We sell gait-training equipment to rehabilitation clinics from a catalogue. They ask for a lower-limb rehabilitation exoskeleton: a powered frame in which a patient stands up and walks beside a therapist.

1. We expect to sell 80 a year. Aim for a works cost below 28,000 euros, with no more than 15,000 euros of dedicated tooling in all.
2. One machine fits patients up to 100 kg, 1.60 to 1.90 m tall and 360 to 420 mm across the hips. A therapist resets it with hand tools, without exchanging parts.
3. It raises a 100 kg patient from a chair. Allow 110 N m at a knee and 87 N m at a hip, with the hips bent 95 degrees and the knees 88. Leaning on one forefoot puts 120 N m on an ankle.
4. It walks on level floors at 1.2 km/h, with steps up to 450 mm.
5. It weighs no more than 25 kg with batteries. Its own weight goes to the floor, not to the patient.
6. It is no wider than 700 mm at its widest setting, to pass clinic doors.
7. It runs for an hour at an average of 250 W, on 48 V. Batteries are changed without tools.
8. The patient gets in from a chair or wheelchair, without a leg being threaded through the machine.
9. If power fails, the knees must not give way, and the therapist must then be able to lower the patient. A stop control is always in the therapist's hand. IEC 80601-2-78 applies.
10. Patients wear their own flat shoes, 95 to 110 mm wide.
11. It is used indoors. Pads come off for washing. A drive, a leg cable or a foot can be changed on site without soldering.

## Design

**What the patient asks of each joint**

Rising from the chair sizes the hips and knees: 87 and 110 N m. The forefoot load sizes the ankle, the shank tube and the shank rod: 120 N m.

Taking the thigh as 0.245 and the shank as 0.246 of body height, patients of 1.60 to 1.90 m need 392 to 466 mm and 394 to 467 mm. I set the slides to 380–485 mm and 370–480 mm.

At 1.2 km/h a 450 mm step takes 1.35 s. If the knee bends 60 degrees and returns in 1 s, it averages 120 deg/s and peaks near 188 deg/s.

**Where the motors go**

| Choice | Taken | Rejected, and why |
|---|---|---|
| Hip and knee drive | Motor along trunk or thigh, ball screw and crank, in a housing 44 mm wide | Motor and strain-wave reducer on the joint axis: about 90 mm deep, so about 660 mm over the hips at the widest setting, before covers and cables |
| Ankle | Springs with stops | Powered: two more motors, screws and nuts add 2 × (0.277 + 0.221) = 1 kg at the feet, before housings |
| Getting in | Each leg swings 45 degrees outward on a hinge below the hip | A fixed leg: the patient's leg must be lifted over it |
| Energy | Two 48 V, 5 Ah packs | One pack: 240 Wh / 250 W = 0.96 h, just short |
| Covers | Printed nylon | Moulded: the eight motor-cap halves alone would use up the tooling budget |

The hip drives stand upright behind the hip axis. The knee drives lie in front of the thigh rods.

**Turning screw thrust into joint torque**

The same frameless motor serves all four drives: 0.62 N m continuous, 1.8 N m peak. A 12 mm ball screw moves a nut yoke, and two steel links join the yoke to the crank.

| | Hip | Knee |
|---|---|---|
| Crank, screw lead | 36 mm, 2.5 mm | 45 mm, 3 mm |
| Ratio when seated | 75 | 82 |
| Peak torque when seated | 1.65 × 75 × 0.85 = 105 N m | 1.8 × 82 × 0.88 = 130 N m |
| Needed | 87 N m | 110 N m |
| Declared peak | 100 N m | 128 N m |

The ratio changes with the angle. In mid-travel the motors could exceed the declared peaks, so the servo boards must limit the motor current there by the joint's angle. Peak knee torque falls to about 100 N m at both ends of travel, and the hip's to about 61 N m at 20 degrees of extension. Rising from a chair needs neither there.

Hip thrust is 1.65 × 2π / 0.0025 × 0.85 = 3.5 kN. A pair of 7200 B angular-contact bearings takes it at the motor end. The screw floats in the tail bearing, so it can grow with heat. Each joint turns on two HK 2210 needle bearings, rated 10.5 kN static each.

The links slant, so they also push the nut sideways: 3.5 × 33/65 = 1.8 kN when seated. Two bronze shoes take this on spring-steel liners, at 1,800 / (2 × 16 × 5.9) = 9.5 MPa. With the hip bent 135 degrees, 100 N m would make it about 21 MPa. Without them the ball nut would carry it.

**A hinge that carries the hip torque**

The swing hinge lies across the hip torque, which therefore passes through its 10 mm pin as a couple. The bush fills the tongue at 19.5 mm long. Edge pressure is about 6 × 100,000 / (10 × 19.5²) = 158 MPa if it rises evenly toward the bush's ends. The pin is 420 stainless, hardened to 48 HRC and ground. A ball lock pin keeps the leg shut. It passes through a cross screw that sets the leg's angle in steps of 1.3 degrees.

**Legs that change length**

Round rods slide in slit clamps. A dog-point screw in a keyway stops each from turning or dropping out.

The shank rod is a steel tube, 17.94 mm outside and 11 mm inside. Its section modulus is 487 mm³, so 120 N m gives 247 MPa. Aluminium would see the same stress at every hard step, above its fatigue strength of roughly 160 MPa. The 25 × 18 mm shank tube above sees 107 MPa away from its slit, which 7075 bears. The stress at the slit has still to be worked out for the longest setting, where the rod reaches only 47 mm into the tube and 40 mm of that is slit.

**An ankle that springs, then stops**

A 45 mm lever lifts one of two plungers at a time. Toward the shin, the 187 N/mm spring is squeezed 9.1 mm at 10 degrees: 187 × 9.1 × 0.045 = 77 N m. The plunger then lands on its plug, which takes the rest of the 120 N m. A 62 N/mm spring resists toe drop, and a ring screw limits it.

**Pieces and processes at 80 a year**

| Family | Material | Process and what it asks |
|---|---|---|
| Drive housings, cranks, arms, ankle frames, footplates | 7075-T6 | Milled; rounded pocket corners |
| Torso case, pelvis beam, ribbed panel | 6061-T6 | Milled |
| Motor bases; motor cans | 7075-T6; 6061-T6 | Turned; bearing seat and rim or stator bore in one chucking |
| Back plate, belt posts, thigh supports | 7075-T6 | Laser-cut; supports rolled |
| Cuff shells, heel stops, binding angles | 5052-H32 | Laser-cut and bent |
| Joint shafts | 16MnCr5 | Turned, case-hardened, ground as raceways |
| Links, yokes, shank rods | 42CrMo4 | Laser-cut, milled; rods sawn and ground |
| Hinge pins, ankle plungers | 420 stainless | Turned, hardened, ground |
| Guide shoes | Phosphor bronze | Milled |
| Caps, grips, battery cases, controller | PA12 | Powder-printed; no moulds |
| Pads, straps | Foam, fabric | Cut and sewn |

Motors, ball screws, bearings, brakes, encoders, die springs, cells, buckles and connectors are bought.

**Power, stopping and cables**

The knees have power-off brakes of 1.5 N m. Through the ratio of 82 they hold 123 N m when seated, even without friction. The stop button cuts drive supply and brake current in hardware. A separate 27 Wh battery releases both brakes, 14 W together, through a guarded button, so that the patient can be lowered. The patient's weight drives released screws backward, so unpowered servo boards must short the motor windings to slow the descent; its speed has to be worked out and tested. A chopper and a 6.8 ohm resistor burn the energy that the drives feed back.

Each leg cable passes round the front of the hip drive and slides through a guide on the thigh. A free loop at the knee takes up the thigh's length setting. Push-pull plugs at case, knee drive and ankle allow changes without soldering.

**Building and servicing it**

The torso is built first. In each drive, a needle bearing is pressed into each housing half, the linkage is laid into one, the other closes it, and the motor is stacked on the screw from above. Hip drives slide into the pelvis beam, thigh heads are pinned on, knee drives slide onto the thigh rods, and the feet's rods slide into the shank tubes. Wiring, covers, pads and batteries follow.

Four M6 screws in two rows 24.5 mm apart join case and beam. With both hips loaded, each screw of the pulled row carries 174 / 0.0245 / 2 = 3.6 kN.

**Check against the brief**

The model below doesn't have hip brakes, slowed lowering, the hold-to-run switch, buckles on the thigh straps or cable loops held closer in at the knees yet. They must go in before release.

| Need | Verdict |
|---|---|
| 1. Volume, tooling | Not shown: no moulds for our own pieces, only simple cutting dies for foam, but these and the milling fixtures have still to be priced against 15,000 euros |
| 1. Cost | Not costed; parts and labour must be added up against 28,000 euros before release. Printed covers, laser-cut plates and one motor type serve it |
| 2. Fit | Met: lengths as above; 343 to 439 mm between the hip pads |
| 3. Chair | Drives met by calculation: at least 100 and 128 N m when seated; hip hinge and arms to be tested |
| 3. Forefoot | To be tested: spring gives 77 N m, stop the rest |
| 4. Walking | To be tested: 3,600 rpm gives at least 227 deg/s at the knee |
| 5. Mass | Missed: estimated at 28.6 kg |
| 5. Weight to floor | Met: the frame stands on its footplates |
| 6. Width | Met for the frame: about 610 mm at the widest hip setting with the legs set straight, and 655 mm with them set and turned fully out. Missed for the cable loops at the knees, which then reach about 730 mm and must be held closer in |
| 7. Running time | Met: 480 Wh / 250 W = 1.9 h; packs slide off a sprung catch |
| 8. Getting in | Met: each leg swings out 45 degrees |
| 9. Power failure, standard | Missed without hip brakes and slowed lowering; to be tested with them |
| 9. Stop control | Missed when the therapist puts down the hand controller, which carries the stop button on a coiled lead; a hold-to-run switch in it must then stop the drives. Its place, its force over an hour's grip and its contacts in the stop circuit have to be worked out, and it needs the hip brakes, since letting go would otherwise leave the trunk unheld |
| 10. Shoes | Met: 88 to 120 mm |
| 11. Washing, changes | Met for pads and changes: the seat flap and shoe-binding pads, which could only be wiped in place if they were bonded or sewn on, are held by hook and loop. Missed for the thigh straps, which are sewn on and wiped in place; they must go on buckles, whose room beside the knee drive has to be worked out |

The excess mass is the price of milled metal where moulded laminate would need tooling. Will the buyer accept about 29.2 kg, hip brakes included, or pay for laminate tooling, whose saving has still to be worked out? Other weak spots are known. The hips have no brakes, so the therapist must steady the trunk after a power failure. They must get the knees' brakes, which hold 1.5 × 75 = 112 N m there, on the same release button; that adds 2 × 0.29 = 0.6 kg and doubles the release power to 28 W, so the 12 V supplies that feed and release the brakes, now 18 and 24 W, must both grow. So must the reserve battery, its fuse and the release button: if the 18 V sag by a fifth and the converter is 90% efficient, they carry 28 / (18 × 0.8 × 0.9) = 2.2 A, where the CR123A cells stand about 1.5 A and the other two 2 A. The hinge bush is highly loaded at its edges: the 158 MPa must be checked against its maker's limit, and the tongue widened if it is too much. The footplate is estimated to bend 5 mm under 800 N at the forefoot; its stress under the full 981 N of a 100 kg patient has yet to be calculated, and its 2 mm skin thickened if that is too high. The drives have no seals, which limits the machine to indoor use.

design.py (build123d, millimetres) builds the pieces and their assembly, and ends with product, the parts list, where each made piece names the folder of its shop programs. Its other words: bodies: what moves as one, the first standing still; joins: how the copies of a body hold; joints: a tree, each at 0 in the pose drawn; stops: copies that meet at the end of a range; loops: pins that close a linkage; couples: gears, screws, belts and cables; followers: pushed along until they touch; springs: their two ends; order: each copy with the way it comes from, and how far; show: about six seconds of the product at work; yearly: how many are made in a year; spec: the ratings, loads, sizes and flows of such a product; drives: what moves each axis; balances: it walks, flies, swims or balances; harnesses: wires and cables with their ends, holds and runs, cut to length; tolerances: datums, sizes and fits that matter, by piece. Part 1 of 5:

FILE: design.py
"""Lower-limb rehabilitation exoskeleton: four ball-screw drives, two sprung ankles, a torso unit with two batteries.

Link frames have X to the wearer's left, Y backward and Z up the link. Handed pieces are drawn for the left leg (+X is outward).
"""
import functools
import itertools
import math
from collections import defaultdict, namedtuple

from build123d import *


# ---- Skeleton and pose ----
ANKLE_X, ANKLE_Z = 180, 95
SHANK, SHANK_RANGE = 405, (370, 480)
THIGH, THIGH_RANGE = 405, (380, 485)
CAMBER = 3  # the legs close in toward the feet
KNEE_BEND, KNEE_RANGE = 49, (0, 130)
TORSO_LEAN = 11  # against the hip drives, which stand upright
HIP_BEND, HIP_RANGE = KNEE_BEND + TORSO_LEAN, (-20, 135)  # at every thigh length
SEATED = (95, 88)  # hip and knee
WIDTH_TRAVEL, SWING, TWIST_RANGE, ANKLE_SWING = 48, 45, (-5, 30), 10

Drive = namedtuple("Drive", "name screw_y crank crank_angle link top turns pose tail leads pitch")  # leads: on the outer (1) or the inner side
HIP = Drive("Hip", 46, 36, 15, 73, 156, (TORSO_LEAN - HIP_RANGE[1], TORSO_LEAN - HIP_RANGE[0]), -KNEE_BEND, 65, -1, 2.5)
KNEE = Drive("Knee", -60, 45, 144, 104, 215, KNEE_RANGE[::-1], KNEE_BEND, 93, 1, 3)
HOUSING, SHELL, ROOM, BAY = 22, 15.7, 13.2, 19.5  # half widths: body, round guard, inside, lightening bays
EAR_R, HIP_DISC_R, KNEE_DISC_R = 24, 48, 58
HIP_FRONT, HIP_BACK, KNEE_FRONT, KNEE_BACK = -4, 74, -88, 18
WAIST = (-24, 93, 36)  # centre and radius of the hollow in the hip drive's front, which takes the knee motor of the shortest thigh
WEB, NECK = 8.4, 12.7  # half widths of a crank between and beside its links
CHANNEL = 14  # half width of the nut's way
SCREW_D, NUT_D, NUT_NOSE = 12, 22, 18
YOKE_TOP, NUT_TOP = 21.5, 44  # above the trunnions
PIN_D, LINK_T, LINK_X = 8, 3.42, 8.9
SHOE_W, SHOE_L, SHOE_X, WAY_FLOOR, WAY_R, LINER_T = 24, 20, 12.6, 19.5, 2.5, 0.76
BUFFER_W, BUFFER_L, BUFFER_GAP, BUFFER_GIVE = 16, 6, 0.3, 1
JOINT_D, CUP_D, CUP_W, HUB_D, WASHER_T, END_PLAY = 22, 28, 10, 27, 1, 0.2  # needle bearing HK 2210
THRUST_BEARING, TAIL_BEARING = (10, 18, 30, 9), (6, 8.2, 13, 5)  # 7200 B and 686: bore, split, outside, width
COVER_H, COVER_RIM, COVER_SCREWS, CUP_PROUD = 6, 3, [(-18.5, 0), (18.5, 0)], ROOM + CUP_W - HOUSING
SENSOR_DISC, SENSOR_Z, SENSOR_TAB, SENSOR_MOUTH = 14, (1.5, 4.5), 6.35, 14  # the joint encoder
COVER_RADII = (CUP_D / 2 + 0.02, SENSOR_DISC / 2 + 0.03)  # pilot, pocket
STATOR_D, ROTOR_D, STACK = 50, 30, (19, 45)
BASE_H, BASE_DROP, BASE_FLAT, SHIM, RETAINER_T, CAN_D, CAN_ROOF, CAN_H = THRUST_BEARING[3], 12.5, 19, 0.2, 2.66, 54, 51, 58
BASE_SCREWS = [(x, y) for x in (-8.5, 8.5) for y in (-18.5, 18.5)]
COLLAR_D, RING_LIP_D, ROTOR_BORE, HUB_STEP, ROTOR_SCREW_Z = 15, 25, 8, 12.5, 16
STUB_D, STUB_FLAT, STUB_Z, HUB_SCREW_Z = 5, 2, CAN_H + 1, 4  # the screw's end, for brake and encoder
BRAKE_H, BRAKE_SCREWS, ENCODER_H, ENCODER_SCREWS = 28, [(0, 20), (-14, -14), (14, -14)], 9, [(0, -12), (0, 12)]
CAP_R, CAP_WALL, CAP_SCREW_Z, SEAM_SCREW, SEAM_GRIP = 33, 2, 54.5, (-27.5, 80), 3
CAPS = {HIP: (74, 13, -71), KNEE: (120, 30, -50)}  # height, dome radius, end of the shroud
HIP_SCREWS, HIP_DOWELS = [(66.5, 16), (9, 56), (5, 146)], [(66.5, 64), (18, 148)]
ARM_SCREWS = [(24, 82), (66.5, 90), (24, 113), (66.5, 121)]
KNEE_SCREWS, KNEE_DOWELS = [(-80.5, 48), (-80.5, 120), (-80.5, 190), (-25, 68)], [(-80.5, 66), (-29, 151)]
SLEEVE_Z, SLEEVE_HALF, SLEEVE_FRONT, SLEEVE_SCREWS = 160, 15, -34, [(-24, 169), (-24, 187), (-24, 205)]
SLEEVE_CLAMP, THIGH_KEY_Z = [(27, 182), (27, 202)], 168
HIP_CLIP, ARM_CLIP, ARM_WAY, LEAD_CLIP = (66.5, 40), (174, 106), (188, 58), (-35.5, 46)
KNEE_SOCKET, SOCKET_EAR = (32.5, KNEE.screw_y, 154), 5
GUIDE_X, GUIDE_Y, GUIDE_Z, GUIDE_SCREWS = 33, -34, (58, 168), [(-14.5, 76), (-14.5, 140)]
GROOVE_Y, GROOVE_TOP = -47.5, 100
GRIP_SCREWS = [(8, 66), (-8, 132)]
HIP_PAD_SCREWS = [(28, -4), (20, 27)]
DOWEL_HOLES = {False: 3.98, True: 4.02}  # tight in the inner half, sliding in the outer
TIGHT = 0.03  # a bearing's seat is so much smaller than its ring
LINK_BUSH_SEAT, HINGE_BUSH_SEAT, ANKLE_BUSH_SEAT, F7 = 10, 12, 14, 0.02  # ISO 3547: H7 seats, and shafts so much under size
BASE_RADII, TAIL_SEAT_R = (16.6, STATOR_D / 2 - 0.04, THRUST_BEARING[2] / 2 + 0.005), (TAIL_BEARING[2] - TIGHT / 3) / 2  # boss, rim, bore
SHAFT_HALF, SHAFT_BORE, SHAFT_SEAT, PIN_SEAT, TRUNNION_HALF = HOUSING + 0.5, 16, JOINT_D - 0.04, PIN_D - F7 - 0.03, 18.5
MAGNET_D, MAGNET_T, CARRIER_H, CARRIER_LEDGE = 6, 2, 6, (14, 2)  # ledge: bore and width

# ---- Thigh ----
HINGE_Z, LOCK_Z, SWING_STOP_Z, HINGE_D, LOCK_D, FORK, TONGUE = -86, -64, -68, 10, 8, 20, 10
HINGE_END, CIRCLIP_Z, LOCK_GRIP, HINGE_RADII = -FORK - 3.5, -FORK - 1.2, 35, ((HINGE_D - F7) / 2, HINGE_D / 2 + 0.015)
HINGE_RELIEF = (1.1, 9.6)  # width and diameter of the grinding relief under the pin's head
HINGE_BUSH_L = 2 * TONGUE - 0.5  # the hip's torque goes through this bush as a couple
ABDUCTION_D, ABDUCTION_PITCH, ABDUCTION_ENDS, ABDUCTION_SLOT, ABDUCTION_TURNS = 14, 1, (-9, 6.5), (1.587, 1.5), (-1, 1.5)  # each half turn sets the leg 1.3 degrees out
ABDUCTION = [round(math.degrees(math.asin(turns * ABDUCTION_PITCH / (LOCK_Z - HINGE_Z))), 1) for turns in ABDUCTION_TURNS]
TONGUE_HALF, TONGUE_TOP, FORK_ROOF, FORK_WALL = 8, -54.6, -53, 9.4
HEAD_TOP, HEAD_BOTTOM, HEAD_HALF, HEAD_FRONT = -108, -152, 15, -22
ROD_D, ROD_TOP, ROD_BOTTOM, TWIST_STOP_Z, TWIST_FLAT = 22, -118, -325, -126, 6.9
HEAD_CLAMP, BRACKET_SCREWS, BRACKET_T = [(26, -140), (26, -126)], [(-16, -113), (10, -113), (-16, -146)], 8
THIGH_TILT, THIGH_R, THIGH_BAND, SUPPORT_T, STRAP_T = 12, 78, 60, 6.35, 4
THIGH_LOOP = Pos(-114, 12, -190) * Rot(0, -THIGH_TILT, 0)
SUPPORT_SCREWS, SUPPORT_SLOT, SUPPORT_END, LOOP_W = [(y, z) for y in (-14, 2) for z in (-9, 9)], (12, 18.5), 26, 45

# ---- Shank ----
TUBE_D, TUBE_BORE, TUBE_TOP, TUBE_BOTTOM = 25, 18, -66, -272
TUBE_SOCKET, TUBE_SEAT, SOCKET_HALF = (-61, -106), TUBE_D + 0.08, 16
TUBE_PINS, SHANK_KEY_Z, SHANK_KEY_X = (-75, -89), -260, -18.5
SHANK_ROD_D, SHANK_ROD_BORE, SHANK_ROD_L = TUBE_BORE - 0.06, 11, 237
Keyway = namedtuple("Keyway", "thread length point floor")  # a dog-point screw, and the radius of the floor over which it runs
THIGH_KEY, SHANK_KEY = Keyway(6, 14, 4.5, 7.7), Keyway(5, 11.3, 3.5, 7)
EARS = {5: 8.5, 6: 10}  # half width of a slit clamp's ears, by its screws
CUFF_X, CUFF_Z, CUFF_FRONT, CUFF_HALF, CUFF_H = -102, -133, -88, 66, 138
CUFF_CLAMP, CUFF_SCREWS, LEAD_GUIDE = [(23, -11), (23, 11)], (-8, 8), (18.5, 4)

# ---- Ankle and foot, about the ankle's axis ----
SOLE_T, MIDSOLE_T, SOLE_CARRIER_T, PLATE_T, PLATE_SKIN, TREAD_T = 2, 5, 1, 8, 2, 2
DECK = SOLE_T + MIDSOLE_T + SOLE_CARRIER_T + PLATE_T - ANKLE_Z
ANKLE_HALF, ANKLE_PLATE_T, SOCKET_FLOOR, SOCKET_PIN, SOCKET_MID, SOCKET_TOP = 16, 3.04, 18, 26, 36, 54
AXLE_R = (ANKLE_BUSH_SEAT - 2 - F7) / 2
ANKLE_SCREWS = [(-49.5, -14), (-49.5, -70), (0, -73.5), (52, -65), (51, -25), (48, 2)]
# Each die spring presses a plunger against the frame's rib, and the rocker's lever lifts one of them at a time
Spring = namedtuple("Spring", "name way free rate fitted")  # rate: N/mm
ANKLE_SPRINGS = REAR_SPRING, FRONT_SPRING = Spring("Rear", 1, 44, 187, 43), Spring("Front", -1, 38, 62, 36.5)
SPRING_Z, SPRING_D, SPRING_BORE, PILOT_D, GUIDE_D = -45, 24.5, 12.5, 12.2, 8  # ISO 10243, for a 25 mm hole
RIB, RIB_TOP, RIB_BORE, LEVER, LEVER_HALF, BUTTON_R = 7, -39, 19, 4.5, 6, 25
PLUG_D, PLUG_T, PLUG_PILOT, PLUG_SLOT, PLUNGER_D, PLUNGER_T = 27, 10.5, 18, (3.175, 2), 24, 3
PLUG_HEAD, PLUG_RELIEF, PLUG_BOSS = (30.5, 3), (25.6, 1.6), 16  # diameter and length of each; half height of the frame's seat
ADJUSTER = Rot(20, 0, 0) * Pos(0, -34, 0)  # the tip of the ring screw
FOOT_X, BINDING_Y, FOOT_SOCKET = -98, -58, (0, 34, 8)
FRAME_SCREWS = [(x, y) for x in (-7, 7) for y in (-36, 16)]
WING_SCREWS, HEEL_SCREWS = [(26, y) for y in (-22, 0, 22)], [(-14, 28), (14, 28)]
SHOE_HALF, WING_TRAVEL, WING_RIVETS = 50, (-6, 10), [(14, z) for z in (-28, 0, 28)]  # for shoes 88 to 120 wide
SOLE_SCREWS = [(0, -212), (-52, -150), (52, -150), (-47, -58), (-38, 28), (38, 28), (0, 64), (110, -10)]  # about the foot's middle line
HEEL_TRAVEL = (-6, 30)  # forward from the drawn place, to bring the wearer's ankle to the hinge
SENSORS, SENSOR_D, SENSOR_WAY = [(FOOT_X, -150), (FOOT_X, 2)], 26, (0, 27)
FOOT_BOARD, FOOT_BOARD_AT, FOOT_BOARD_HOLES = (28, 26), (30, -18), [(-10.5, -9.5), (-10.5, 9.5)]

# ---- Torso, about the middle of the hip axis ----
CASE_HALF, CASE_FRONT, CASE_BACK, CASE_BOTTOM, CASE_TOP, CASE_WALL, CASE_FLOOR = 78, 90, 146, 130, 545, 8, 2
BEAM_HALF, BEAM_BOTTOM, BAR_Y, BAR_Z, CLAMP_T = 128, 50, (110, 128), (60, 120), 6.35
CLAMP_SCREWS, WIDTH_STOP, ARM_TOP = [(x, z) for x in (56, 118) for z in (55, 125)], (87, 90), BAR_Z[1] - 0.05
CASE_LUG, CASE_LUG_T, BEAM_SCREWS = 96, 11, [(x, y) for x in (-88.5, 88.5) for y in (96.5, 121)]  # a row at each edge of the beam
POST_T, POST_Z, POST_BOLTS = 7.94, (53, 208), [(97.5, 60), (99, 122.5)]
POST_SCREWS = [(BEAM_HALF + POST_T / 2, z) for z in (84, 142, 202)]
BACK_HALF, BACK_T, BACK_SCREWS = 150, 2.28, [(x, z) for x in (-74, 74) for z in (90, 140, 190, 320, 440)] + [(-54, 541), (54, 541)]
PANEL_TOP, LID_T = 268, 1.52
PANEL_SCREWS = [(x, z) for x in (-74, 74) for z in (140, 200, 258)]
LID_SCREWS, HANDLE_SCREWS = [(x, z) for x in (-74, 74) for z in (385, 535)], [(x, z) for x in (-74, 74) for z in (286, 482)]
REAR_SCREWS, CRADLE_SCREWS, LIP_SCREWS = [(-44, 445), (44, 445)], [(-30, 533), (30, 533)], [(-28, 264), (28, 264)]
RIB_Y, BOARD_Y, BOARD_T, STANDOFF_D = 95, 100, 1.6, 4.2
RESISTOR_AT, RESISTOR_HALF, RESISTOR_H, RESISTOR_LUGS = (-16, 180), 28, 15, [(-12, -22), (12, 22)]  # the braking resistor, behind the ribs
RESISTOR_SCREWS = [(RESISTOR_AT[0] + x, RESISTOR_AT[1] + z) for x, z in RESISTOR_LUGS]
RESERVE, RESERVE_Z, RESERVE_EARS = (104, 36, 19), 518, [(-58, 0), (58, 0)]  # the brake release's battery
SERVO, SERVO_HOLES = (64, 92), [(x, y) for x in (-28, 28) for y in (-42, 42)]
SERVO_X, SERVO_Z = 35, {"Knee": 196, "Hip": 294}
MAIN, MAIN_Z, MAIN_HOLES = (128, 120), 412, [(x, y) for x in (-60, 60) for y in (-56, 0, 56)]
LOOM_SOCKETS, TIE_MOUNTS = {"Knee": (126, 162), "Hip": (126, 216)}, {"Knee": (136, 272), "Hip": (120, 268)}
PANEL_TIE = (-14, 248)
BATTERY_X, BATTERY_Y, BATTERY_Z, BATTERY_WALL = (78.5, 172), (92, 148), (238, 520), 2.5
RAIL_Y, RAIL_Z, RAIL_SCREWS, CATCH_Z, BLADE_Z = 120, (262, 488), (280, 360, 470), 392, 498
TOP_HOLES = {"power": (-15, 124, 12), "release": (-52, 124, 12), "lead": (54, 124, 10)}
BUTTON_L, SOCKET_L, BLADE_SOCKET_L, BLADES, SOCKET_PEGS, SCALLOP = 22, 9, 12, (-4, 4), [(-5.5, -8), (5.5, -8)], 4.5
PAD_Y, PAD_T, CLOTH, WEBBING, HOOK_T, FOLD = CASE_FRONT - BACK_T, 20, 1, 1.5, 1, 2.3
FASTENER_T, LINING = 2.5, 0.5
PAD_LIFT = FASTENER_T + LINING
BUCKLE_FLOOR, EDGING_W = 1.2, 6
SHOULDER_X, SHOULDER_Z, SHOULDER_SPLAY, ANCHOR_SLOTS = 54, 564, 15, (-359, -347)
BELT_X, BELT_Z, BELT_FRONT, BELT_BUCKLE_Y, FLAP_Z = 140, (110, 174), -150, -14, 150
CONTROLLER = Pos(0, 180, 512) * Rot(-50, 0, 0) * Rot(0, 0, 180)
CONTROLLER_END, CONTROLLER_SPLIT, CONTROLLER_H, KEY_BOARD, KEY_BOARD_Z = 92, 12, 24, (160, 42), 12
CONTROLLER_SCREWS = [(x, y) for x in (-66, 82) for y in (-15, 15)]
KEY_BOARD_X, KEY_BOARD_R, DISPLAY_X, STOP_X, SWITCH_ROOM, KEY_TRAVEL = 9, 10, -16, 81, 2.2, 0.5
KEYS = {"up": (52, 12), "down": (52, -12), "left": (39.5, 0), "right": (64.5, 0), "enter": (52, 0), "back": (39, -13)}

# ---- Screws and holes: ISO metric coarse ----
INSERTS, INSERT_HOLES = {5: 7, 6: 8}, {5: 6.5, 6: 7.5}  # solid steel thread inserts, 1.5 diameters long, which cut their own seat
PITCH = {2.5: 0.45, 3: 0.5, 4: 0.7, 5: 0.8, 6: 1, 10: 0.75, 12: 0.75, 14: ABDUCTION_PITCH, 18: 1, 27: 1}  # fine from 10 up
CLEARANCE = {2.5: 2.9, 3: 3.4, 4: 4.5, 5: 5.5, 6: 6.6}
X, Y, Z = Vector(1, 0, 0), Vector(0, 1, 0), Vector(0, 0, 1)
CUT, KEEP = Mode.SUBTRACT, Mode.INTERSECT


# ======== Sketches and features ========
About = namedtuple("About", "u v r")  # an outline runs round this centre: anticlockwise, or clockwise if r is negative
Stretch = namedtuple("Stretch", "start end centre sweep node")  # a straight has no centre


def polar(r, degrees):
    return r * math.cos(math.radians(degrees)), r * math.sin(math.radians(degrees))


def inside(big, r, degrees):
    """A small circle that touches the inside of a big one round the origin: it rounds the end of the big one's arc."""
    return About(*polar(big - r, degrees), r)


def stretches(points, closed):
    """Straights and arcs through corners (u, v), rounded corners (u, v, r) and About circles."""
    count = len(points)
    centres = [Vector(p[0], p[1]) for p in points]
    radii = [p.r if isinstance(p, About) else 0 for p in points]
    lines, arcs = [], {}
    for i in range(count if closed else count - 1):
        k = (i + 1) % count
        span = centres[k] - centres[i]
        way = span.normalized().rotate(Axis.Z, -math.degrees(math.asin(max(-1, min(1, round((radii[k] - radii[i]) / span.length, 12))))))
        lines.append([centres[i] - Z.cross(way) * radii[i], centres[k] - Z.cross(way) * radii[k], way])
    for i in range(count) if closed else range(1, count - 1):
        before, after = lines[i - 1], lines[i]
        sweep = math.degrees(math.atan2(before[2].cross(after[2]).Z, before[2].dot(after[2])))
        if radii[i]:
            arcs[i] = centres[i], sweep % math.copysign(360, radii[i])
        elif len(points[i]) > 2:
            back = points[i][2] * math.tan(math.radians(abs(sweep) / 2))
            before[1], after[0] = centres[i] - before[2] * back, centres[i] + after[2] * back
            arcs[i] = before[1] + Z.cross(before[2]) * math.copysign(points[i][2], sweep), sweep
    out = []
    for i, (start, end, way) in enumerate(lines):
        assert (end - start).dot(way) > -1e-6, f"radii overlap after {points[i]}"
        if i in arcs:
            out.append(Stretch(lines[i - 1][1], start, *arcs[i], i))
        if (end - start).length > 1e-6:
            out.append(Stretch(start, end, None, 0, i))
    return out


def outline(*points):
    """A sketch bounded by such straights and arcs."""
    edges = []
    for s in stretches(points, True):
        if s.sweep:
            edges.append(Edge.make_three_point_arc(s.start, s.centre + (s.start - s.centre).rotate(Axis.Z, s.sweep / 2), s.end))
        else:
            edges.append(Edge.make_line(s.start, s.end))
    return Face(Wire(edges))


def twin(*points):
    """A symmetric sketch from the corners of its right half, bottom to top."""
    return outline(*points, *[(-p[0], *p[1:]) for p in points[::-1]])


def panel(u0, u1, v0, v1, r=0):
    return outline(*[(u, v, r) if r else (u, v) for u, v in ((u0, v0), (u1, v0), (u1, v1), (u0, v1))])


def disc(d, u=0, v=0):
    return Face(Wire.make_circle(d / 2, Plane((u, v, 0))))


def hexagon(flats):
    return outline(*[polar(flats / math.sqrt(3), a) for a in range(0, 360, 60)])


def across(axis, at):
    """The sketch plane at that place on an axis: (y, z) across X, (x, z) across Y, (x, y) across Z."""
    return Plane.YZ.offset(at) if axis == X else Plane.XZ.offset(-at) if axis == Y else Plane.XY.offset(at)


def slab(sketches, axis, start, end, mode=Mode.ADD, at=Pos()):
    """Extrudes one sketch or several along an axis."""
    sketches = sketches if isinstance(sketches, list) else [sketches]
    extrude([at * (across(axis, start) * s) for s in sketches], end - start, dir=heading(at, axis), mode=mode)


def turned(*points, mode=Mode.ADD):
    """Revolves a section (radius, z) about Z."""
    revolve(Plane.XZ * outline(*points), Axis.Z, mode=mode)


def heading(frame, way):
    return (frame * Pos(way)).position - frame.position


def on(axis, at, spots):
    return [across(axis, at).from_local_coords(s) for s in spots]


def bored(mouths, way, *section):
    """Holes of one section (radius, depth) from these mouths."""
    tool = Solid.revolve(Plane.XZ * outline((0, section[0][1]), *section), 360, Axis.Z)
    add([Plane(m, z_dir=way) * tool for m in mouths], mode=CUT)


def drilled(mouths, way, d, depth, point=False):
    bored(mouths, way, (d / 2, 0), (d / 2, depth), (0, depth + 0.18 * d * point))


def tapped(mouths, way, d, depth):
    """Blind threads, with the tap drill three pitches deeper."""
    core, end = round(d - PITCH[d], 1) / 2, depth + 3 * PITCH[d]
    bored(mouths, way, (d / 2, 0), (d / 2, depth), (core, depth), (core, end), (0, end + 0.36 * core))


def counterbored(mouths, way, d, sunk, depth):
    head = {2.5: 5, 3: 6.5, 4: 8, 5: 9.5, 6: 11}[d] / 2
    bored(mouths, way, (head, 0), (head, sunk), (CLEARANCE[d] / 2, sunk), (CLEARANCE[d] / 2, depth), (0, depth))


def countersunk(mouths, way, d, depth):
    """For ISO 10642 heads."""
    bored(mouths, way, (1.12 * d, 0), (CLEARANCE[d] / 2, 1.12 * d - CLEARANCE[d] / 2), (CLEARANCE[d] / 2, depth), (0, depth))


def seat(mouths, way, d, depth, lead=0.4):
    """A fitting bore with its lead-in."""
    bored(mouths, way, (d / 2 + lead, 0), (d / 2, lead), (d / 2, depth), (0, depth))


def rim(builder, axis, end=-1):
    """The outer edges of the last (or first) face along an axis."""
    return builder.faces().filter_by(axis).sort_by(axis)[end].outer_wire().edges()


def mirrored(piece):
    with BuildPart() as p:
        add(piece.mirror(Plane.YZ))
    return p.part


Band = namedtuple("Band", "path thickness edges corner", defaults=[0])  # edges: (low, high) for all nodes of the path, or for each


def band_edges(band, node):
    return band.edges[node] if isinstance(band.edges, list) else band.edges


def wrapped(band, at=Pos()):
    """Sheet or cloth bent along a path in the XY plane; its width changes along the straights."""
    run, parts, half = stretches(band.path, False), [], band.thickness / 2
    for s in run:
        low, high = band_edges(band, s.node)
        if s.sweep:
            out = (s.start - s.centre).normalized()
            section = Plane(s.start, x_dir=out, z_dir=out.cross(Z)) * panel(-half, half, low, high)
            parts.append(Solid.revolve(section, abs(s.sweep), Axis(s.centre, Z * math.copysign(1, s.sweep))))
        else:
            way, length = (s.end - s.start).normalized(), (s.end - s.start).length
            next_low, next_high = band_edges(band, s.node + 1)
            first, last = ([band.corner] if band.corner and s is end else [] for end in (run[0], run[-1]))
            flat = outline((0, low, *first), (length, next_low, *last), (length, next_high, *last), (0, high, *first))
            plane = Plane(s.start, x_dir=way, z_dir=way.cross(Z)).offset(-half)
            parts.append(Solid.extrude(plane * flat, plane.z_dir * band.thickness))
    add([at * part for part in parts])


def offset_path(path, by):
    """The same path, that far to its right."""
    run = stretches(path, False)
    first, last = run[0].start + (run[0].end - run[0].start).normalized().cross(Z) * by, run[-1].end + (run[-1].end - run[-1].start).normalized().cross(Z) * by
    return [(first.X, first.Y), *[About(s.centre.X, s.centre.Y, math.copysign((s.start - s.centre).length, s.sweep) + by) for s in run if s.sweep], (last.X, last.Y)]


def along_end(path, back):
    """The point on a path's last straight that far from its end."""
    last = stretches(path, False)[-1]
    return tuple(last.end - (last.end - last.start).normalized() * back)[:2]


def shortened(path, start, end):
    first = stretches(path, False)[0]
    return [tuple(first.start + (first.end - first.start).normalized() * start)[:2], *path[1:-1], along_end(path, end)]


def outer_face(band, side=1):
    """Thin cloth on a band's right, or on its left (-1)."""
    return band._replace(path=offset_path(band.path, side * (band.thickness + LINING) / 2), thickness=LINING)


def edge_tape(path):
    return Band(path, LINING, (-EDGING_W / 2, EDGING_W / 2))


def edging(face, seams=(), open_end=False):
    """The tape that binds a cloth's edge, and those over its seams across Y. It is drawn as a frame on one face."""
    edges = [(low + EDGING_W, high - EDGING_W) for low, high in (band_edges(face, node) for node in range(len(face.path)))]
    with BuildPart() as field:
        wrapped(Band(shortened(face.path, EDGING_W, -face.corner if open_end else EDGING_W), 3 * LINING, edges, face.corner - EDGING_W))
        for y in seams:
            slab(panel(-200, 200, -200, 200), Y, y - 1, y + 1, CUT)
    with BuildPart() as p:
        wrapped(face)
        add(field.part, mode=CUT)
    return p.part


def strip(band, *holes):
    """holes: (diameter, x, spots) in a straight that lies across X."""
    with BuildPart() as p:
        wrapped(band)
        for d, x, spots in holes:
            drilled(on(X, x - band.thickness, spots), X, d, 2 * band.thickness)
    return p.part


def flat_piece(sketch, thickness, *cut_outs):
    with BuildPart() as p:
        slab(sketch, Z, 0, thickness)
        if cut_outs:
            slab(list(cut_outs), Z, 0, thickness, CUT)
    return p.part


def discs(d, spots):
    return [disc(d, *s) for s in spots]


# ======== Standard parts ========
def sleeve(bore, d, start, end):
    with BuildPart() as p:
        turned((bore / 2, start), (d / 2, start), (d / 2, end), (bore / 2, end))
    return p.part


def make_screw(size):
    """From its name, such as ISO4762 M4x12."""
    standard, thread = size.split()
    d, length = map(float, thread.lstrip("M").split("x"))
    r, key = d / 2, {2.5: 2, 3: 2.5, 4: 3, 5: 4, 6: 5}[d]
    if standard == "ISO4762":
        head, top = {2.5: 4.5, 3: 5.5, 4: 7, 5: 8.5, 6: 10}[d] / 2, d
        crown = [(r, 0), (head, 0), (head, 0.9 * d), (0.9 * head, top)]
    elif standard == "ISO7380":
        head, top, key = 0.95 * d, 0.55 * d, 0.8 * key
        crown = [(r, 0), (head, 0), (head, 0.08 * d), (0.8 * d, 0.3 * d), (0.45 * d, top)]
    else:
        top, key = 0, 0.8 * key
        crown = [(r, -0.62 * d), (1.12 * d, 0)]
    with BuildPart() as p:
        turned((0, -length), (0.8 * r, -length), (r, 0.2 * r - length), *crown, (0, top))
        slab(hexagon(key), Z, top - 0.4 * d, top, CUT)
    return p.part


def key_screw(key):
    with BuildPart() as p:
        add(make_screw(f"ISO7380 M{key.thread}x{key.length}"))
        add(sleeve(key.point, 2 * key.thread, -key.length, 0.55 * key.thread - key.length), mode=CUT)
    return p.part


def make_dowel(d, length):
    with BuildPart() as p:
        slab(disc(d), Z, 0, length)
        chamfer(p.edges().filter_by(GeomType.CIRCLE), 0.4)
    return p.part


def wrapped_bush(bore, length, start):
    """ISO 3547, as it lies closed in its seat."""
    return sleeve(bore + 0.03, bore + 2.03, start, start + length)


def steel_insert(d):
    return sleeve(d, INSERTS[d], -1.5 * d, 0)


def setting_screw(d, length):
    """About the underside of its captive conical washer, which keeps it tight however often it is undone."""
    with BuildPart() as p:
        add(Pos(0, 0, 1) * make_screw(f"ISO4762 M{d}x{length}"))
        slab(disc(1.8 * d), Z, 0, 1)
    return p.part


def make_nut(d, flats, height):
    return flat_piece(hexagon(flats), height, disc(d))


def make_e_clip():
    """DIN 6799 8, open toward +X."""
    return flat_piece(disc(16), 1, disc(8), panel(0, 9, -3.3, 3.3))


CLINCH = {3: (4.2, 6.3, 1.5)}  # hole, body, height


def make_clinch_nut(d):
    hole, body, height = CLINCH[d]
    with BuildPart() as p:
        turned((d / 2, -0.9), (hole / 2, -0.9), (hole / 2, 0), (body / 2, 0), (body / 2, height), (d / 2, height))
    return p.part


def inner_ring(size):
    return sleeve(size[0], size[1], 0, size[3])


def outer_ring(size):
    return sleeve(size[1] + 0.2, size[2], 0, size[3])


LOOM_D, FOOT_CABLE_D, CLIP_REACH, CLIP_WALL, MOUNT_H = 9, 3, 12, 2, 4


def make_clip(d):
    """Cushioned P-clip: its screw on Z, the cable along X."""
    with BuildPart() as p:
        slab(disc(d + 2 * CLIP_WALL, CLIP_REACH, d / 2 + CLIP_WALL), X, -5, 5)
        slab(outline((-5, CLIP_REACH), (-5, -5, 4), (5, -5, 4), (5, CLIP_REACH)), Z, 0, 2)
        slab(disc(d, CLIP_REACH, d / 2 + CLIP_WALL), X, -5, 5, CUT)
        slab(disc(4.5), Z, 0, 2, CUT)
    return p.part


def make_tie_mount():
    with BuildPart() as p:
        slab(panel(-6, 6, -6, 6, 1.5), Z, 0, 1.2)
        slab(panel(-4, 4, -1.5, 1.5), Z, 1.2, MOUNT_H)
        slab(panel(-2.2, 2.2, -2, 2), Z, 1.2, 2.8, CUT)
    return p.part


Connector = namedtuple("Connector", "name ways thread pitch hole nose body length cable")
LOOM_PLUG, FOOT_PLUG = Connector("Loom", 19, 15, 1, 25.4 * 19 / 32, 12, 15, 40, LOOM_D), Connector("Foot", 4, 7, 0.5, 7.1, 5, 6.4, 32, FOOT_CABLE_D)
BARREL, CUPS = 11.5, 6  # a socket's lengths before and behind its flange's face


def push_pull_socket(kind):
    """Goes through its panel from behind, with its wires on it."""
    r, bore = kind.thread / 2, kind.nose / 2
    with BuildPart() as p:
        turned((0, -CUPS), (bore - 0.5, -CUPS), (bore - 0.5, -2), (r + 1.5, -2), (r + 1.5, 0), (r, 0), (r, BARREL), (bore, BARREL), (bore, 8), (bore + 0.4, 8), (bore + 0.4, 6), (bore, 6), (bore, 2.5), (0, 2.5))
    return p.part


def push_pull_plug(kind):
    """Its latches lie in the socket's groove until the sleeve is pulled."""
    r, nose = kind.body / 2, kind.nose / 2 - 0.02
    with BuildPart() as p:
        turned((0, 2.5), (nose, 2.5), (nose, 6.2), (nose + 0.37, 8), (nose, 8), (nose, BARREL), (r, BARREL), (r, kind.length - 9), (kind.cable / 2 + 0.7, kind.length), (0, kind.length))
    return p.part


# ======== Drives ========
def crank_pin(drive, turn=0):
    return polar(drive.crank, drive.crank_angle + turn)


def trunnion_z(drive, turn):
    y, z = crank_pin(drive, turn)
    return z + math.sqrt(drive.link ** 2 - (drive.screw_y - y) ** 2)


def way_ends(drive, beyond=0):
    """The shoulders that end the shoes' way: past the range a shoe meets a buffer, squeezes it, and then lands on metal."""
    spare = SHOE_L / 2 + BUFFER_GAP + BUFFER_GIVE + beyond
    return round(trunnion_z(drive, drive.turns[0]) - spare, 1), round(trunnion_z(drive, drive.turns[1]) + spare, 1)


def housing_features(drive, screws, dowels, outer):
    """What all housing halves share: the shoe's way, bearing seat, room for the motor base, cover and motor threads, screws and dowels."""
    for half, beyond in ((SHOE_W / 2 + LINER_T, 0), (BUFFER_W / 2, BUFFER_L - BUFFER_GIVE)):
        slab(panel(drive.screw_y - half, drive.screw_y + half, *way_ends(drive, beyond), WAY_R), X, 0, WAY_FLOOR, CUT)
    seat([(ROOM, 0, 0)], X, CUP_D - TIGHT, CUP_W)
    slab(disc(2 * BASE_RADII[0] + 0.4, 0, drive.screw_y), Z, drive.top - BASE_DROP - 0.5, drive.top, CUT)
    drilled(on(X, HOUSING, COVER_SCREWS), -X, 3, HOUSING - ROOM)
    tapped([(x, drive.screw_y + y, drive.top) for x, y in BASE_SCREWS if x > 0], -Z, 4, 12)
    drilled(on(X, 0, dowels), X, DOWEL_HOLES[outer], 8, point=True)
    if outer:
        counterbored(on(X, HOUSING, screws), -X, 4, 5, HOUSING)
    else:
        tapped(on(X, 0, screws), X, 4, 10)


def waist(ahead, y=0, z=0):
    """The hollow in the hip drive's front with its two blends, from the top down; so far ahead of the housing, about (y, z)."""
    u, v, r = WAIST
    rise = math.sqrt((r + 8) ** 2 - (HIP_FRONT + 8 - u) ** 2)
    return [About(HIP_FRONT + 8 - y, v + rise - z, 8 + ahead), About(u - y, v - z, ahead - r), About(HIP_FRONT + 8 - y, v - rise - z, 8 + ahead)]


@functools.cache
def hip_half(outer):
    heel, top = About(HIP_BACK - 10, 6, 10), [(HIP_BACK, HIP.top + 5), (HIP_FRONT, HIP.top + 5), *waist(0)]
    front, back = HIP.screw_y - CHANNEL, HIP.screw_y + CHANNEL
    with BuildPart() as p:
        slab(outline(*top, (HIP_FRONT, 44, 20), About(0, 0, EAR_R), heel), X, 0, HOUSING)
        chamfer(rim(p, Axis.X), 2)
        slab(outline(*top, (HIP_FRONT, 49, 6), About(0, 0, HIP_DISC_R), heel), X, 0, SHELL)
        slab(panel(-90, 90, HIP.top, HIP.top + 9), X, 0, HOUSING, CUT)
        slab(outline((back, 165), (front, 165), (front, 74, 20), (19.5, 42, 0.4), About(0, 0, 46), (-7.5, 46, 0.5), (-7.5, 56), (-70, 56), (-70, -70), (68.5, -70), (42, -20.5, 1), (back, 1, 5)), X, 0, ROOM, CUT)
        slab([panel(2, 27, 123, 138, 6.5), panel(front, back, way_ends(HIP, 12)[1], HIP.top - 18, 5)], X, 0, BAY, CUT)
        housing_features(HIP, HIP_SCREWS, HIP_DOWELS, outer)
        x, z = GRIP_SCREWS[not outer]
        tapped([(abs(x), HIP_BACK, z)], -Y, 4, 9)
        if outer:
            counterbored(on(X, HOUSING, ARM_SCREWS), -X, 5, 5, HOUSING)
        else:
            drilled(on(X, 0, ARM_SCREWS), X, CLEARANCE[5], HOUSING)
            tapped(on(X, HOUSING, [HIP_CLIP]), -X, 4, 8)
            drilled(on(X, HOUSING, HIP_PAD_SCREWS), -X, 3, HOUSING - ROOM)
    return p.part


@functools.cache
def knee_half(outer):
    top = [(KNEE_BACK, 30, 20), (KNEE_BACK, KNEE.top + 5), (KNEE_FRONT, KNEE.top + 5), About(KNEE_FRONT + 8, 37, 8)]
    front, back = KNEE.screw_y - CHANNEL, KNEE.screw_y + CHANNEL
    with BuildPart() as p:
        slab(outline(*top, About(0, 0, EAR_R)), X, 0, HOUSING)
        chamfer(rim(p, Axis.X), 2)
        slab(outline(*top, (-58.5, 9, 6), About(0, 0, KNEE_DISC_R), inside(KNEE_DISC_R, 12, -76), About(0, 0, EAR_R)), X, 0, SHELL)
        slab(panel(-90, 90, KNEE.top, KNEE.top + 9), X, 0, HOUSING, CUT)
        slab(outline((back, 225), (front, 225), (front, 28, 4), (-55.6, 11, 8), About(0, 0, 55.5), (-18.5, -52.55, 0.5), (-18.5, -70), (60, -70), (60, 42),
                     (13, 42, 2), (13, 170), (-13, 170), (-13, 58, 4), (-35, 58, 4), (back, 96, 20)), X, 0, ROOM, CUT)
        slab(outline((SLEEVE_FRONT, 225), (SLEEVE_FRONT, SLEEVE_Z - 0.2, 3.5), (30, SLEEVE_Z - 0.2), (30, 225)), X, 0, SLEEVE_HALF, CUT)
        slab([panel(-41, -17, 82, 144, 5), panel(-12, 12, 48, 154, 5), panel(-43, -14, 20, 39, 7), panel(front, back, way_ends(KNEE, 12)[1], KNEE.top - 18, 5)], X, 0, BAY, CUT)
        slab([panel(KNEE_FRONT + 3.5, front + 4, low, high, 3.5) for low, high in ((73, 113), (127, 183))], X, 0, ROOM, CUT)
        housing_features(KNEE, KNEE_SCREWS, KNEE_DOWELS, outer)
        countersunk(on(X, HOUSING, SLEEVE_SCREWS), -X, 5, HOUSING - SLEEVE_HALF)
        if outer:
            drilled([(HOUSING, 0, THIGH_KEY_Z)], -X, 6, HOUSING - SLEEVE_HALF)
            tapped(on(X, HOUSING, GUIDE_SCREWS), -X, 3, 6)
            drilled(on(X, HOUSING, [LEAD_CLIP]), -X, 4, HOUSING - ROOM)
    return p.part


def make_hip_outer_half_left():
    return hip_half(True)


def make_hip_outer_half_right():
    return mirrored(hip_half(True))


def make_hip_inner_half_left():
    return mirrored(hip_half(False))


def make_hip_inner_half_right():
    return hip_half(False)


def make_knee_outer_half_left():
    return knee_half(True)


def make_knee_outer_half_right():
    return mirrored(knee_half(True))


def make_knee_inner_half_left():
    return mirrored(knee_half(False))


def make_knee_inner_half_right():
    return knee_half(False)


def crank_hub(drive):
    end = ROOM - WASHER_T - END_PLAY / 2
    slab(disc(HUB_D), X, -end, end)
    seat([(end, 0, 0)], -X, SHAFT_SEAT, 2 * end)
    seat(on(X, WEB, [crank_pin(drive)]), -X, LINK_BUSH_SEAT, 2 * WEB)  # wrapped bush 8 x 10 x 15


@functools.cache
def make_hip_knuckle_left():
    """The hip's crank and finger guard, and the fork of the donning hinge with its adduction stop."""
    end = HINGE_Z - NECK
    with BuildPart() as p:
        slab(outline((-FORK, end), (FORK, end), (FORK, -36, 3), (-FORK, -36, 3)), X, -NECK, NECK)
        slab(outline((NECK, 0), (-NECK, 0), About(0, HINGE_Z, NECK)), Y, -FORK, FORK, KEEP)
        slab(outline((-FORK, -50), (FORK, -50), (FORK, -43, 5), About(0, 0, HIP.crank + 9), inside(HIP.crank + 9, 20, 90), About(0, 0, 34.2), (-FORK, -32, 5)), X, -WEB, WEB)
        slab(panel(-TONGUE, TONGUE, -120, FORK_ROOF, 3.5), X, -NECK, FORK_WALL, CUT)
        slab(panel(-TONGUE, TONGUE, -120, SWING_STOP_Z, 3.5), X, -NECK, NECK, CUT)
        crank_hub(HIP)
        drilled([(0, FORK, HINGE_Z)], -Y, HINGE_D, 2 * FORK)
        drilled([(0, FORK, LOCK_Z)], -Y, LOCK_D, 2 * FORK)
        drilled([(0, -FORK, LOCK_Z)], Y, 11, 2 * FORK - LOCK_GRIP + 0.3)  # the lock pin's balls spring out here
    return p.part


def make_hip_knuckle_right():
    return mirrored(make_hip_knuckle_left())


def make_knee_crank():
    """The knee's crank and finger guard, with the socket that holds the shank tube over its whole section."""
    (top, bottom), throat = TUBE_SOCKET, About(-18.5, -56.2, -4.5)
    with BuildPart() as p:
        slab(outline((-SOCKET_HALF, top), (SOCKET_HALF, top), About(0, 0, SOCKET_HALF), inside(54, 5, 124), About(0, 0, 54), throat), X, -WEB, WEB)
        slab(outline((-SOCKET_HALF, top), (SOCKET_HALF, top), (SOCKET_HALF, -21, 3), (-20, -21, 8), inside(54, 4, 166), About(0, 0, 54), throat), X, -NECK, NECK)
        slab(panel(-SOCKET_HALF, SOCKET_HALF, -SOCKET_HALF, SOCKET_HALF, 8), Z, bottom, top)
        seat([(0, 0, bottom)], Z, TUBE_SEAT, TUBE_TOP - bottom, 0.6)
        drilled([(0, 0, TUBE_TOP)], Z, 16, 42, point=True)
        crank_hub(KNEE)
        drilled([(SOCKET_HALF, 0, z) for z in TUBE_PINS], -X, 5, 2 * SOCKET_HALF)
    return p.part


def make_joint_shaft():
    """Hardened and ground: the needles run on it. The magnet's carrier sits on a ledge in its bore."""
    bore, width = CARRIER_LEDGE
    with BuildPart() as p:
        slab(disc(JOINT_D), Z, -SHAFT_HALF, SHAFT_HALF)
        chamfer(p.edges().filter_by(GeomType.CIRCLE), 0.6)
        slab(disc(bore), Z, -SHAFT_HALF, SHAFT_HALF, CUT)
        seat([(0, 0, SHAFT_HALF)], -Z, SHAFT_BORE, CARRIER_H, 0.3)
        drilled([(0, 0, -SHAFT_HALF)], Z, SHAFT_BORE, 2 * SHAFT_HALF - CARRIER_H - width)
    return p.part


CARRIER_R = SHAFT_BORE / 2 - 0.03


def make_magnet_carrier():
    """Non-magnetic: it keeps the shaft's steel 5 mm from the joint encoder's magnet."""
    with BuildPart() as p:
        turned((0, -CARRIER_H), (CARRIER_R - 0.4, -CARRIER_H), (CARRIER_R, 0.4 - CARRIER_H), (CARRIER_R, 0), (0, 0))
        drilled([(0, 0, 0)], -Z, MAGNET_D + 0.1, MAGNET_T)
    return p.part


def make_thrust_washer():
    return flat_piece(disc(HUB_D), WASHER_T, disc(JOINT_D + 0.1))  # between a crank's hub and a bearing's cup


def link(drive):
    """From the crank pin, pressed in at the origin, to the trunnion's bush."""
    waist = drive.link / 2
    return flat_piece(outline(About(0, 0, 7.5), (4.5, waist, 150), About(0, drive.link, 7.8), (-4.5, waist, 150)), LINK_T, disc(PIN_SEAT), disc(LINK_BUSH_SEAT, 0, drive.link))


def make_hip_link():
    return link(HIP)


def make_knee_link():
    return link(KNEE)


def make_nut_yoke():
    """The ball nut's M18 x 1 nose screws into it with thread lock; its trunnions carry links and shoes."""
    with BuildPart() as p:
        slab(outline((-12.5, YOKE_TOP), (-12.5, -7, 8), (12.5, -7, 8), (12.5, YOKE_TOP)), X, -8.7, 8.7)
        slab(panel(-12.5, 12.5, 10.5, YOKE_TOP), X, -12.5, 12.5)
        slab(disc(PIN_D - F7), X, -TRUNNION_HALF, TRUNNION_HALF)
        chamfer(rim(p, Axis.X) + rim(p, Axis.X, 0), 0.4)
        bored([(0, 0, YOKE_TOP)], -Z, (NUT_NOSE / 2, 0), (NUT_NOSE / 2, 8.5), (8.5, 8.5), (8.5, 10.2), (6.5, 10.2), (6.5, 32), (0, 32))
    return p.part


def make_guide_shoe():
    """Runs greased between two hard liners, and keeps the links' side load off the ball nut."""
    with BuildPart() as p:
        slab(panel(0.08 - SHOE_W / 2, SHOE_W / 2 - 0.08, -SHOE_L / 2, SHOE_L / 2, 2), Z, 0, WAY_FLOOR - SHOE_X - 0.1)
        seat([(0, 0, 0)], Z, PIN_SEAT, 8)
    return p.part


def way_liner(drive):
    """A strip of hard spring steel along one flank of a shoe's way, between its round corners."""
    low, high = way_ends(drive, -WAY_R)
    return flat_piece(panel(-3, 3, (low - high) / 2, (high - low) / 2), LINER_T)


def make_hip_way_liner():
    return way_liner(HIP)


def make_knee_way_liner():
    return way_liner(KNEE)


def make_stop_buffer():
    """90 Shore A; its pocket leaves it room to bulge."""
    half = BUFFER_W / 2 - 1
    return flat_piece(outline((-half, BUFFER_L), (-half, 0, WAY_R), (half, 0, WAY_R), (half, BUFFER_L)), 6)


def make_ball_screw(drive):
    """About the housing's top face: thread, collar, thrust journal, rotor seat with its M8 x 1 end, tail journal, and a flatted stub."""
    tip = round(trunnion_z(drive, drive.turns[0]) + 10 - drive.top)
    journal, tail = (bearing[0] / 2 - 0.004 for bearing in (THRUST_BEARING, TAIL_BEARING))  # g5: all slides on by hand
    steps = [(SCREW_D / 2, tip + 1), (COLLAR_D / 2, -BASE_H - 3), (journal, -BASE_H), (ROTOR_BORE / 2, BASE_H - 0.5), (tail, CAN_ROOF), (STUB_D / 2 - 0.004, STUB_Z), (0, drive.tail)]
    with BuildPart() as p:
        turned((0, tip), (SCREW_D / 2 - 1, tip), *[corner for (r, low), (_, high) in zip(steps, steps[1:]) for corner in ((r, low), (r, high))], steps[-1])
        slab(panel(3.5, 5, ROTOR_SCREW_Z - 3, ROTOR_SCREW_Z + 3), X, -4, 4, CUT)  # flat for the rotor hub's set screw
        slab(panel(STUB_FLAT, 4, -3, 3), Z, STUB_Z, drive.tail, CUT)
    return p.part


def make_ball_nut():
    with BuildPart() as p:
        bore = SCREW_D / 2 + 0.03
        turned((bore, YOKE_TOP - 7), (NUT_NOSE / 2, YOKE_TOP - 7), (NUT_NOSE / 2, YOKE_TOP), (NUT_D / 2, YOKE_TOP), (NUT_D / 2, NUT_TOP), (bore, NUT_TOP))
        slab([panel(10, 12, -8, 8), panel(-12, -10, -8, 8)], Z, NUT_TOP - 8, NUT_TOP, CUT)
    return p.part


def base_flats():
    """They let the motor's leads out on either side."""
    return [panel(BASE_FLAT, 30, -30, 30), panel(-30, -BASE_FLAT, -30, 30)]


def make_motor_base():
    """Seats the matched pair of thrust bearings on a shim picked so that the retainer clamps them; it is screwed tight once the ball nut has centred it."""
    boss, r, bore = BASE_RADII
    with BuildPart() as p:
        turned((RING_LIP_D / 2, -BASE_DROP), (boss - 0.5, -BASE_DROP), (boss, 0.5 - BASE_DROP), (boss, 0), (r, 0), (r, BASE_H - 0.5), (r - 0.5, BASE_H),
               (bore + 0.4, BASE_H), (bore, BASE_H - 0.4), (bore, -BASE_H - SHIM), (RING_LIP_D / 2, -BASE_H - SHIM))
        slab(base_flats() + discs(CLEARANCE[4], BASE_SCREWS), Z, 0, BASE_H, CUT)
        for way in (Y, -Y):
            tapped([way * r + Z * BASE_H / 2], -way, 3, 6)
    return p.part


def make_bearing_retainer():
    return flat_piece(disc(STATOR_D - 0.6), RETAINER_T, disc(RING_LIP_D), *base_flats(), *discs(4.3, BASE_SCREWS))


def make_rotor_hub():
    """The rotor nut clamps it, and through it the thrust bearings' inner rings, against the screw's collar."""
    bore = ROTOR_BORE / 2 + 0.01
    with BuildPart() as p:
        turned((bore, BASE_H), (COLLAR_D / 2, BASE_H), (COLLAR_D / 2, HUB_STEP), (12, HUB_STEP), (12, STACK[0]), (10.98, STACK[0]), (10.98, STACK[1] - 0.5), (10.5, STACK[1]), (bore, STACK[1]))
        drilled([(0, 12, ROTOR_SCREW_Z)], -Y, 4, 12)
    return p.part


def make_stator():
    with BuildPart() as p:
        r, bore = STATOR_D / 2 - 0.02, ROTOR_D / 2 + 0.5
        turned((bore, STACK[0]), (bore + 1, STACK[0]), (bore + 1, STACK[0] - 4, 1), (r - 1.5, STACK[0] - 4, 1), (r - 1.5, STACK[0]), (r, STACK[0]),
               (r, STACK[1]), (r - 1.5, STACK[1]), (r - 1.5, STACK[1] + 4, 1), (bore + 1, STACK[1] + 4, 1), (bore + 1, STACK[1]), (bore, STACK[1]))
    return p.part


def make_motor_can():
    """Holds the bonded stator and the tail bearing, in which the screw is free to grow, and carries brake or encoder."""
    r, bore = CAN_D / 2, STATOR_D / 2
    with BuildPart() as p:
        turned((bore + 0.5, 0), (r, 0), (r, CAN_H - 1), (r - 1, CAN_H), (5.5, CAN_H), (5.5, CAN_ROOF + 5.5), (TAIL_SEAT_R, CAN_ROOF + 5.5), (TAIL_SEAT_R, CAN_ROOF + 0.4), (6.9, CAN_ROOF),
               (bore - 1, CAN_ROOF), (bore - 1, STACK[1]), (bore, STACK[1]), (bore, 0.5))
        slab(panel(-6, 6, -6, 15, 4), X, -r, r, CUT)
        drilled(on(Z, CAN_H, BRAKE_SCREWS + ENCODER_SCREWS), -Z, 3, CAN_H - CAN_ROOF)
        drilled([(0, r, BASE_H / 2)], -Y, CLEARANCE[3], CAN_D)
        for way in (X, -X):
            tapped([way * r + Z * CAP_SCREW_Z], -way, 3, 7)
    return p.part


def make_brake():
    with BuildPart() as p:
        turned((9.2, 0), (24, 0), (24, 3), (22.5, 3), (22.5, 7), (24, 7), (24, BRAKE_H), (4, BRAKE_H), (4, 12), (9.2, 12))
        counterbored(on(Z, BRAKE_H, BRAKE_SCREWS), -Z, 3, 3.5, BRAKE_H)
        drilled(on(Z, BRAKE_H, ENCODER_SCREWS), -Z, 3, 8)
        drilled([(24, 0, HUB_SCREW_Z)], -X, 4, 24)  # reaches the hub's set screw
    return p.part

def flatted_hub(d, top):
    """Slides on the screw's stub, is driven by its flat, and is kept there by an M3 set screw."""
    with BuildPart() as p:
        turned((STUB_D / 2, 1), (d / 2, 1), (d / 2, top), (STUB_D / 2, top))
        slab(panel(STUB_FLAT + 0.01, 4, -2, 2), Z, 1, top)
        drilled([(d / 2, 0, HUB_SCREW_Z)], -X, 3, d / 2)
    return p.part


def make_motor_encoder():
    with BuildPart() as p:
        turned((7.2, 0), (16, 0), (16, ENCODER_H, 1), (0, ENCODER_H), (0, 7.7), (7.2, 7.7))
        counterbored(on(Z, ENCODER_H, ENCODER_SCREWS), -Z, 3, 6, ENCODER_H)
        drilled([(16, 0, HUB_SCREW_Z)], -X, 4, 16)  # reaches the disc's set screw
    return p.part


def make_pivot_cover():
    """Closes a joint bearing and backs its cup, which stands proud of the housing and centres it."""
    pilot, pocket = COVER_RADII
    with BuildPart() as p:
        turned((pilot, 0), (22, 0), (22, COVER_RIM), (15, COVER_RIM), (13, COVER_H), (0, COVER_H), (0, SENSOR_Z[1]), (pocket, SENSOR_Z[1]), (pocket, CUP_PROUD), (pilot, CUP_PROUD))
        drilled(on(Z, 0, COVER_SCREWS), Z, CLEARANCE[3], COVER_H)
    return p.part


def make_encoder_cover():
    """Its pocket centres the joint encoder; its slot clocks the encoder by the socket, and lets the plug in from outside."""
    with BuildPart() as p:
        add(make_pivot_cover())
        slab(panel(-SENSOR_TAB / 2, SENSOR_TAB / 2, 0, 30), Z, 0, SENSOR_Z[1], CUT)
    return p.part


def make_joint_encoder():
    with BuildPart() as p:
        slab(disc(SENSOR_DISC), Z, *SENSOR_Z)
        slab(panel(0.03 - SENSOR_TAB / 2, SENSOR_TAB / 2 - 0.03, 0, SENSOR_MOUTH), Z, *SENSOR_Z)
    return p.part


def cap_section(height, dome, inset):
    """Tongue, shoulder, a slightly barrelled wall, and the dome."""
    barrel = About(CAP_R - 2000, 30, 2000 - inset)
    u, v, r = inside(barrel.r, 60 - inset, -1.2)
    return (0, -60), (22 - 1.1 * inset, -60), About(barrel.u + u, barrel.v + v, r), barrel, About(CAP_R - height / 90 - dome, height - dome, dome - inset), (0, height - inset)


@functools.cache
def motor_cap(drive, height, dome, shroud):
    """A vented cap about the motor's axis, with tongues down the housing's sides and a shroud over its front."""
    bore, fit = CAP_R - CAP_WALL, HOUSING + 0.4
    face = {HIP: HIP_FRONT, KNEE: KNEE_FRONT}[drive] - drive.screw_y
    with BuildPart() as p:
        turned(*cap_section(height, dome, 0))
        slab(outline((CAP_R + 1, height), (-CAP_R - 1, height), (-CAP_R - 1, 8), (0, -66, 9), (CAP_R + 1, 8)), X, -CAP_R, CAP_R, KEEP)
        slab(outline((-20, 10), (-20, height - dome), (-CAP_R + 2.5, height - dome), (-CAP_R - 1, height - dome - 8), (-CAP_R - 1, 10)), X, -6, 6)  # spine
        if drive is HIP:
            hollow = waist(2.6, drive.screw_y, drive.top)[1]
            slab(outline((face + 20, shroud - 8), (face + 20, -2), (-20, -2), (-20, 26), (face - 9, 6, 6), (face - 5, -31, 6), hollow, off_circle(hollow, 155, 1)), X, -19, 19)
            slab(panel(-30, 30, -90, 0), Z, shroud - 9, shroud, CUT)
        else:
            slab(outline((face + 4, shroud), (face + 4, -2), (-20, -2), (-20, 26), (face - 9, 6, 6), (face - 4.5, shroud, 2)), X, -19, 19)
            loft([across(Z, z) * disc(d, x) for z, d, x in ((-58, 19, 32), (-22, 21, 26.5), (6, 14, 24))])  # the loom's inlet
            loft([across(Z, z) * panel(10, x, -half, half, half - 0.1) for z, x, half in ((-61, 40, 7), (-14, 33, 5.5))], mode=CUT)
            slab(disc(6, HOUSING + 1.8, GROOVE_Y - drive.screw_y), Z, -61, -14, CUT)  # the sensor leads' outlet
        turned(*cap_section(height, dome, CAP_WALL), mode=CUT)
        slab(outline((50, -120), (50, 0.4), (face - 0.4, 0.4), *waist(0.4, drive.screw_y, drive.top) * (drive is HIP), (face - 0.4, -120)), X, -fit, fit, CUT)
        slab(outline((-18, 0), (-18, 22), (face - 0.4, 6), (face - 0.4, 0)), X, -16, 16, CUT)
        vents = [panel(side * 9, side * 40, z, z + 2.6) for side in (-1, 1) for z in range(10, 50, 7)]
        slab(vents, Y, -40, -5, CUT)
        slab(vents, Y, 5, 40, CUT)
        slab([panel(-9 - z / 6, 9 + z / 6, z, z + 2.6, 1.2) for z in range(-23, 0, 7)], X, 0, 40 if drive is HIP else -40, CUT)
        for side in (-1, 1):
            slab(disc(9, 0, CAP_SCREW_Z), X, side * CAN_D / 2, side * (bore + 0.5))
            counterbored([(side * CAP_R, 0, CAP_SCREW_Z)], X * -side, 3, 3.5, 7)
        if drive is HIP:
            slab(panel(-40, -HOUSING, -30, 30), Z, -90, 7, CUT)  # clears the hip arm, and lets the motor cable in
        else:
            slab([panel(-10, 10, z, z + 2.6, 1.2) for z in (70, 77)], X, -40, 0, CUT)  # vents over the brake
            slab(Pos(*SEAM_SCREW) * panel(-3.3, 3, -3.5, 3.5), X, -SEAM_GRIP, 9)
            drilled(on(X, -SEAM_GRIP, [SEAM_SCREW]), -X, 6.6, CAP_R)
            drilled(on(X, 0, [SEAM_SCREW]), -X, CLEARANCE[2.5], SEAM_GRIP)
            drilled(on(X, 0, [SEAM_SCREW]), X, 2, 8)
    return p.part


@functools.cache
def cap_half(drive, side):
    with BuildPart() as p:
        add(motor_cap(drive, *CAPS[drive]))
        slab(panel(-80, 80, -80, 150), X, side * 0.1, side * 50, KEEP)
    return p.part


def make_hip_outer_cap_left():
    return cap_half(HIP, 1)


def make_hip_outer_cap_right():
    return mirrored(cap_half(HIP, 1))


def make_hip_inner_cap_left():
    return cap_half(HIP, -1)


def make_hip_inner_cap_right():
    return mirrored(cap_half(HIP, -1))


def make_knee_outer_cap_left():
    return cap_half(KNEE, 1)


def make_knee_outer_cap_right():
    return mirrored(cap_half(KNEE, 1))


def make_knee_inner_cap_left():
    return cap_half(KNEE, -1)


def make_knee_inner_cap_right():
    return mirrored(cap_half(KNEE, -1))


@functools.cache
def make_hip_grip_left():
    def pod(inset):
        with BuildPart() as block:
            slab(outline((HIP_BACK - 20, 36 + inset), (112 - inset, 36 + inset, 22 - inset), (122 - inset, 90, 60), (104 - inset, 149 - inset, 22 - inset), (HIP_BACK - 20, 149 - inset)), X, inset - 21, 21 - inset)
            fillet([e for end in (0, -1) for e in rim(block, Axis.X, end) if e.center().Y > HIP_BACK - 19], 14 - inset)
        return block.part

    with BuildPart() as room:
        add(pod(3))
        slab([panel(min(x, 2.5 * x) - 7, max(x, 2.5 * x) + 7, z - 7, z + 7, 6.5) for x, z in GRIP_SCREWS], Y, 0, 130, CUT)
    with BuildPart() as p:
        add(pod(0))
        add(room.part, mode=CUT)
        slab(panel(0, HIP_BACK, 0, 160), X, -30, 30, CUT)
        counterbored(on(Y, 130, GRIP_SCREWS), -Y, 4, 130 - HIP_BACK - 5, 60)
    return p.part


def make_hip_grip_right():
    return mirrored(make_hip_grip_left())
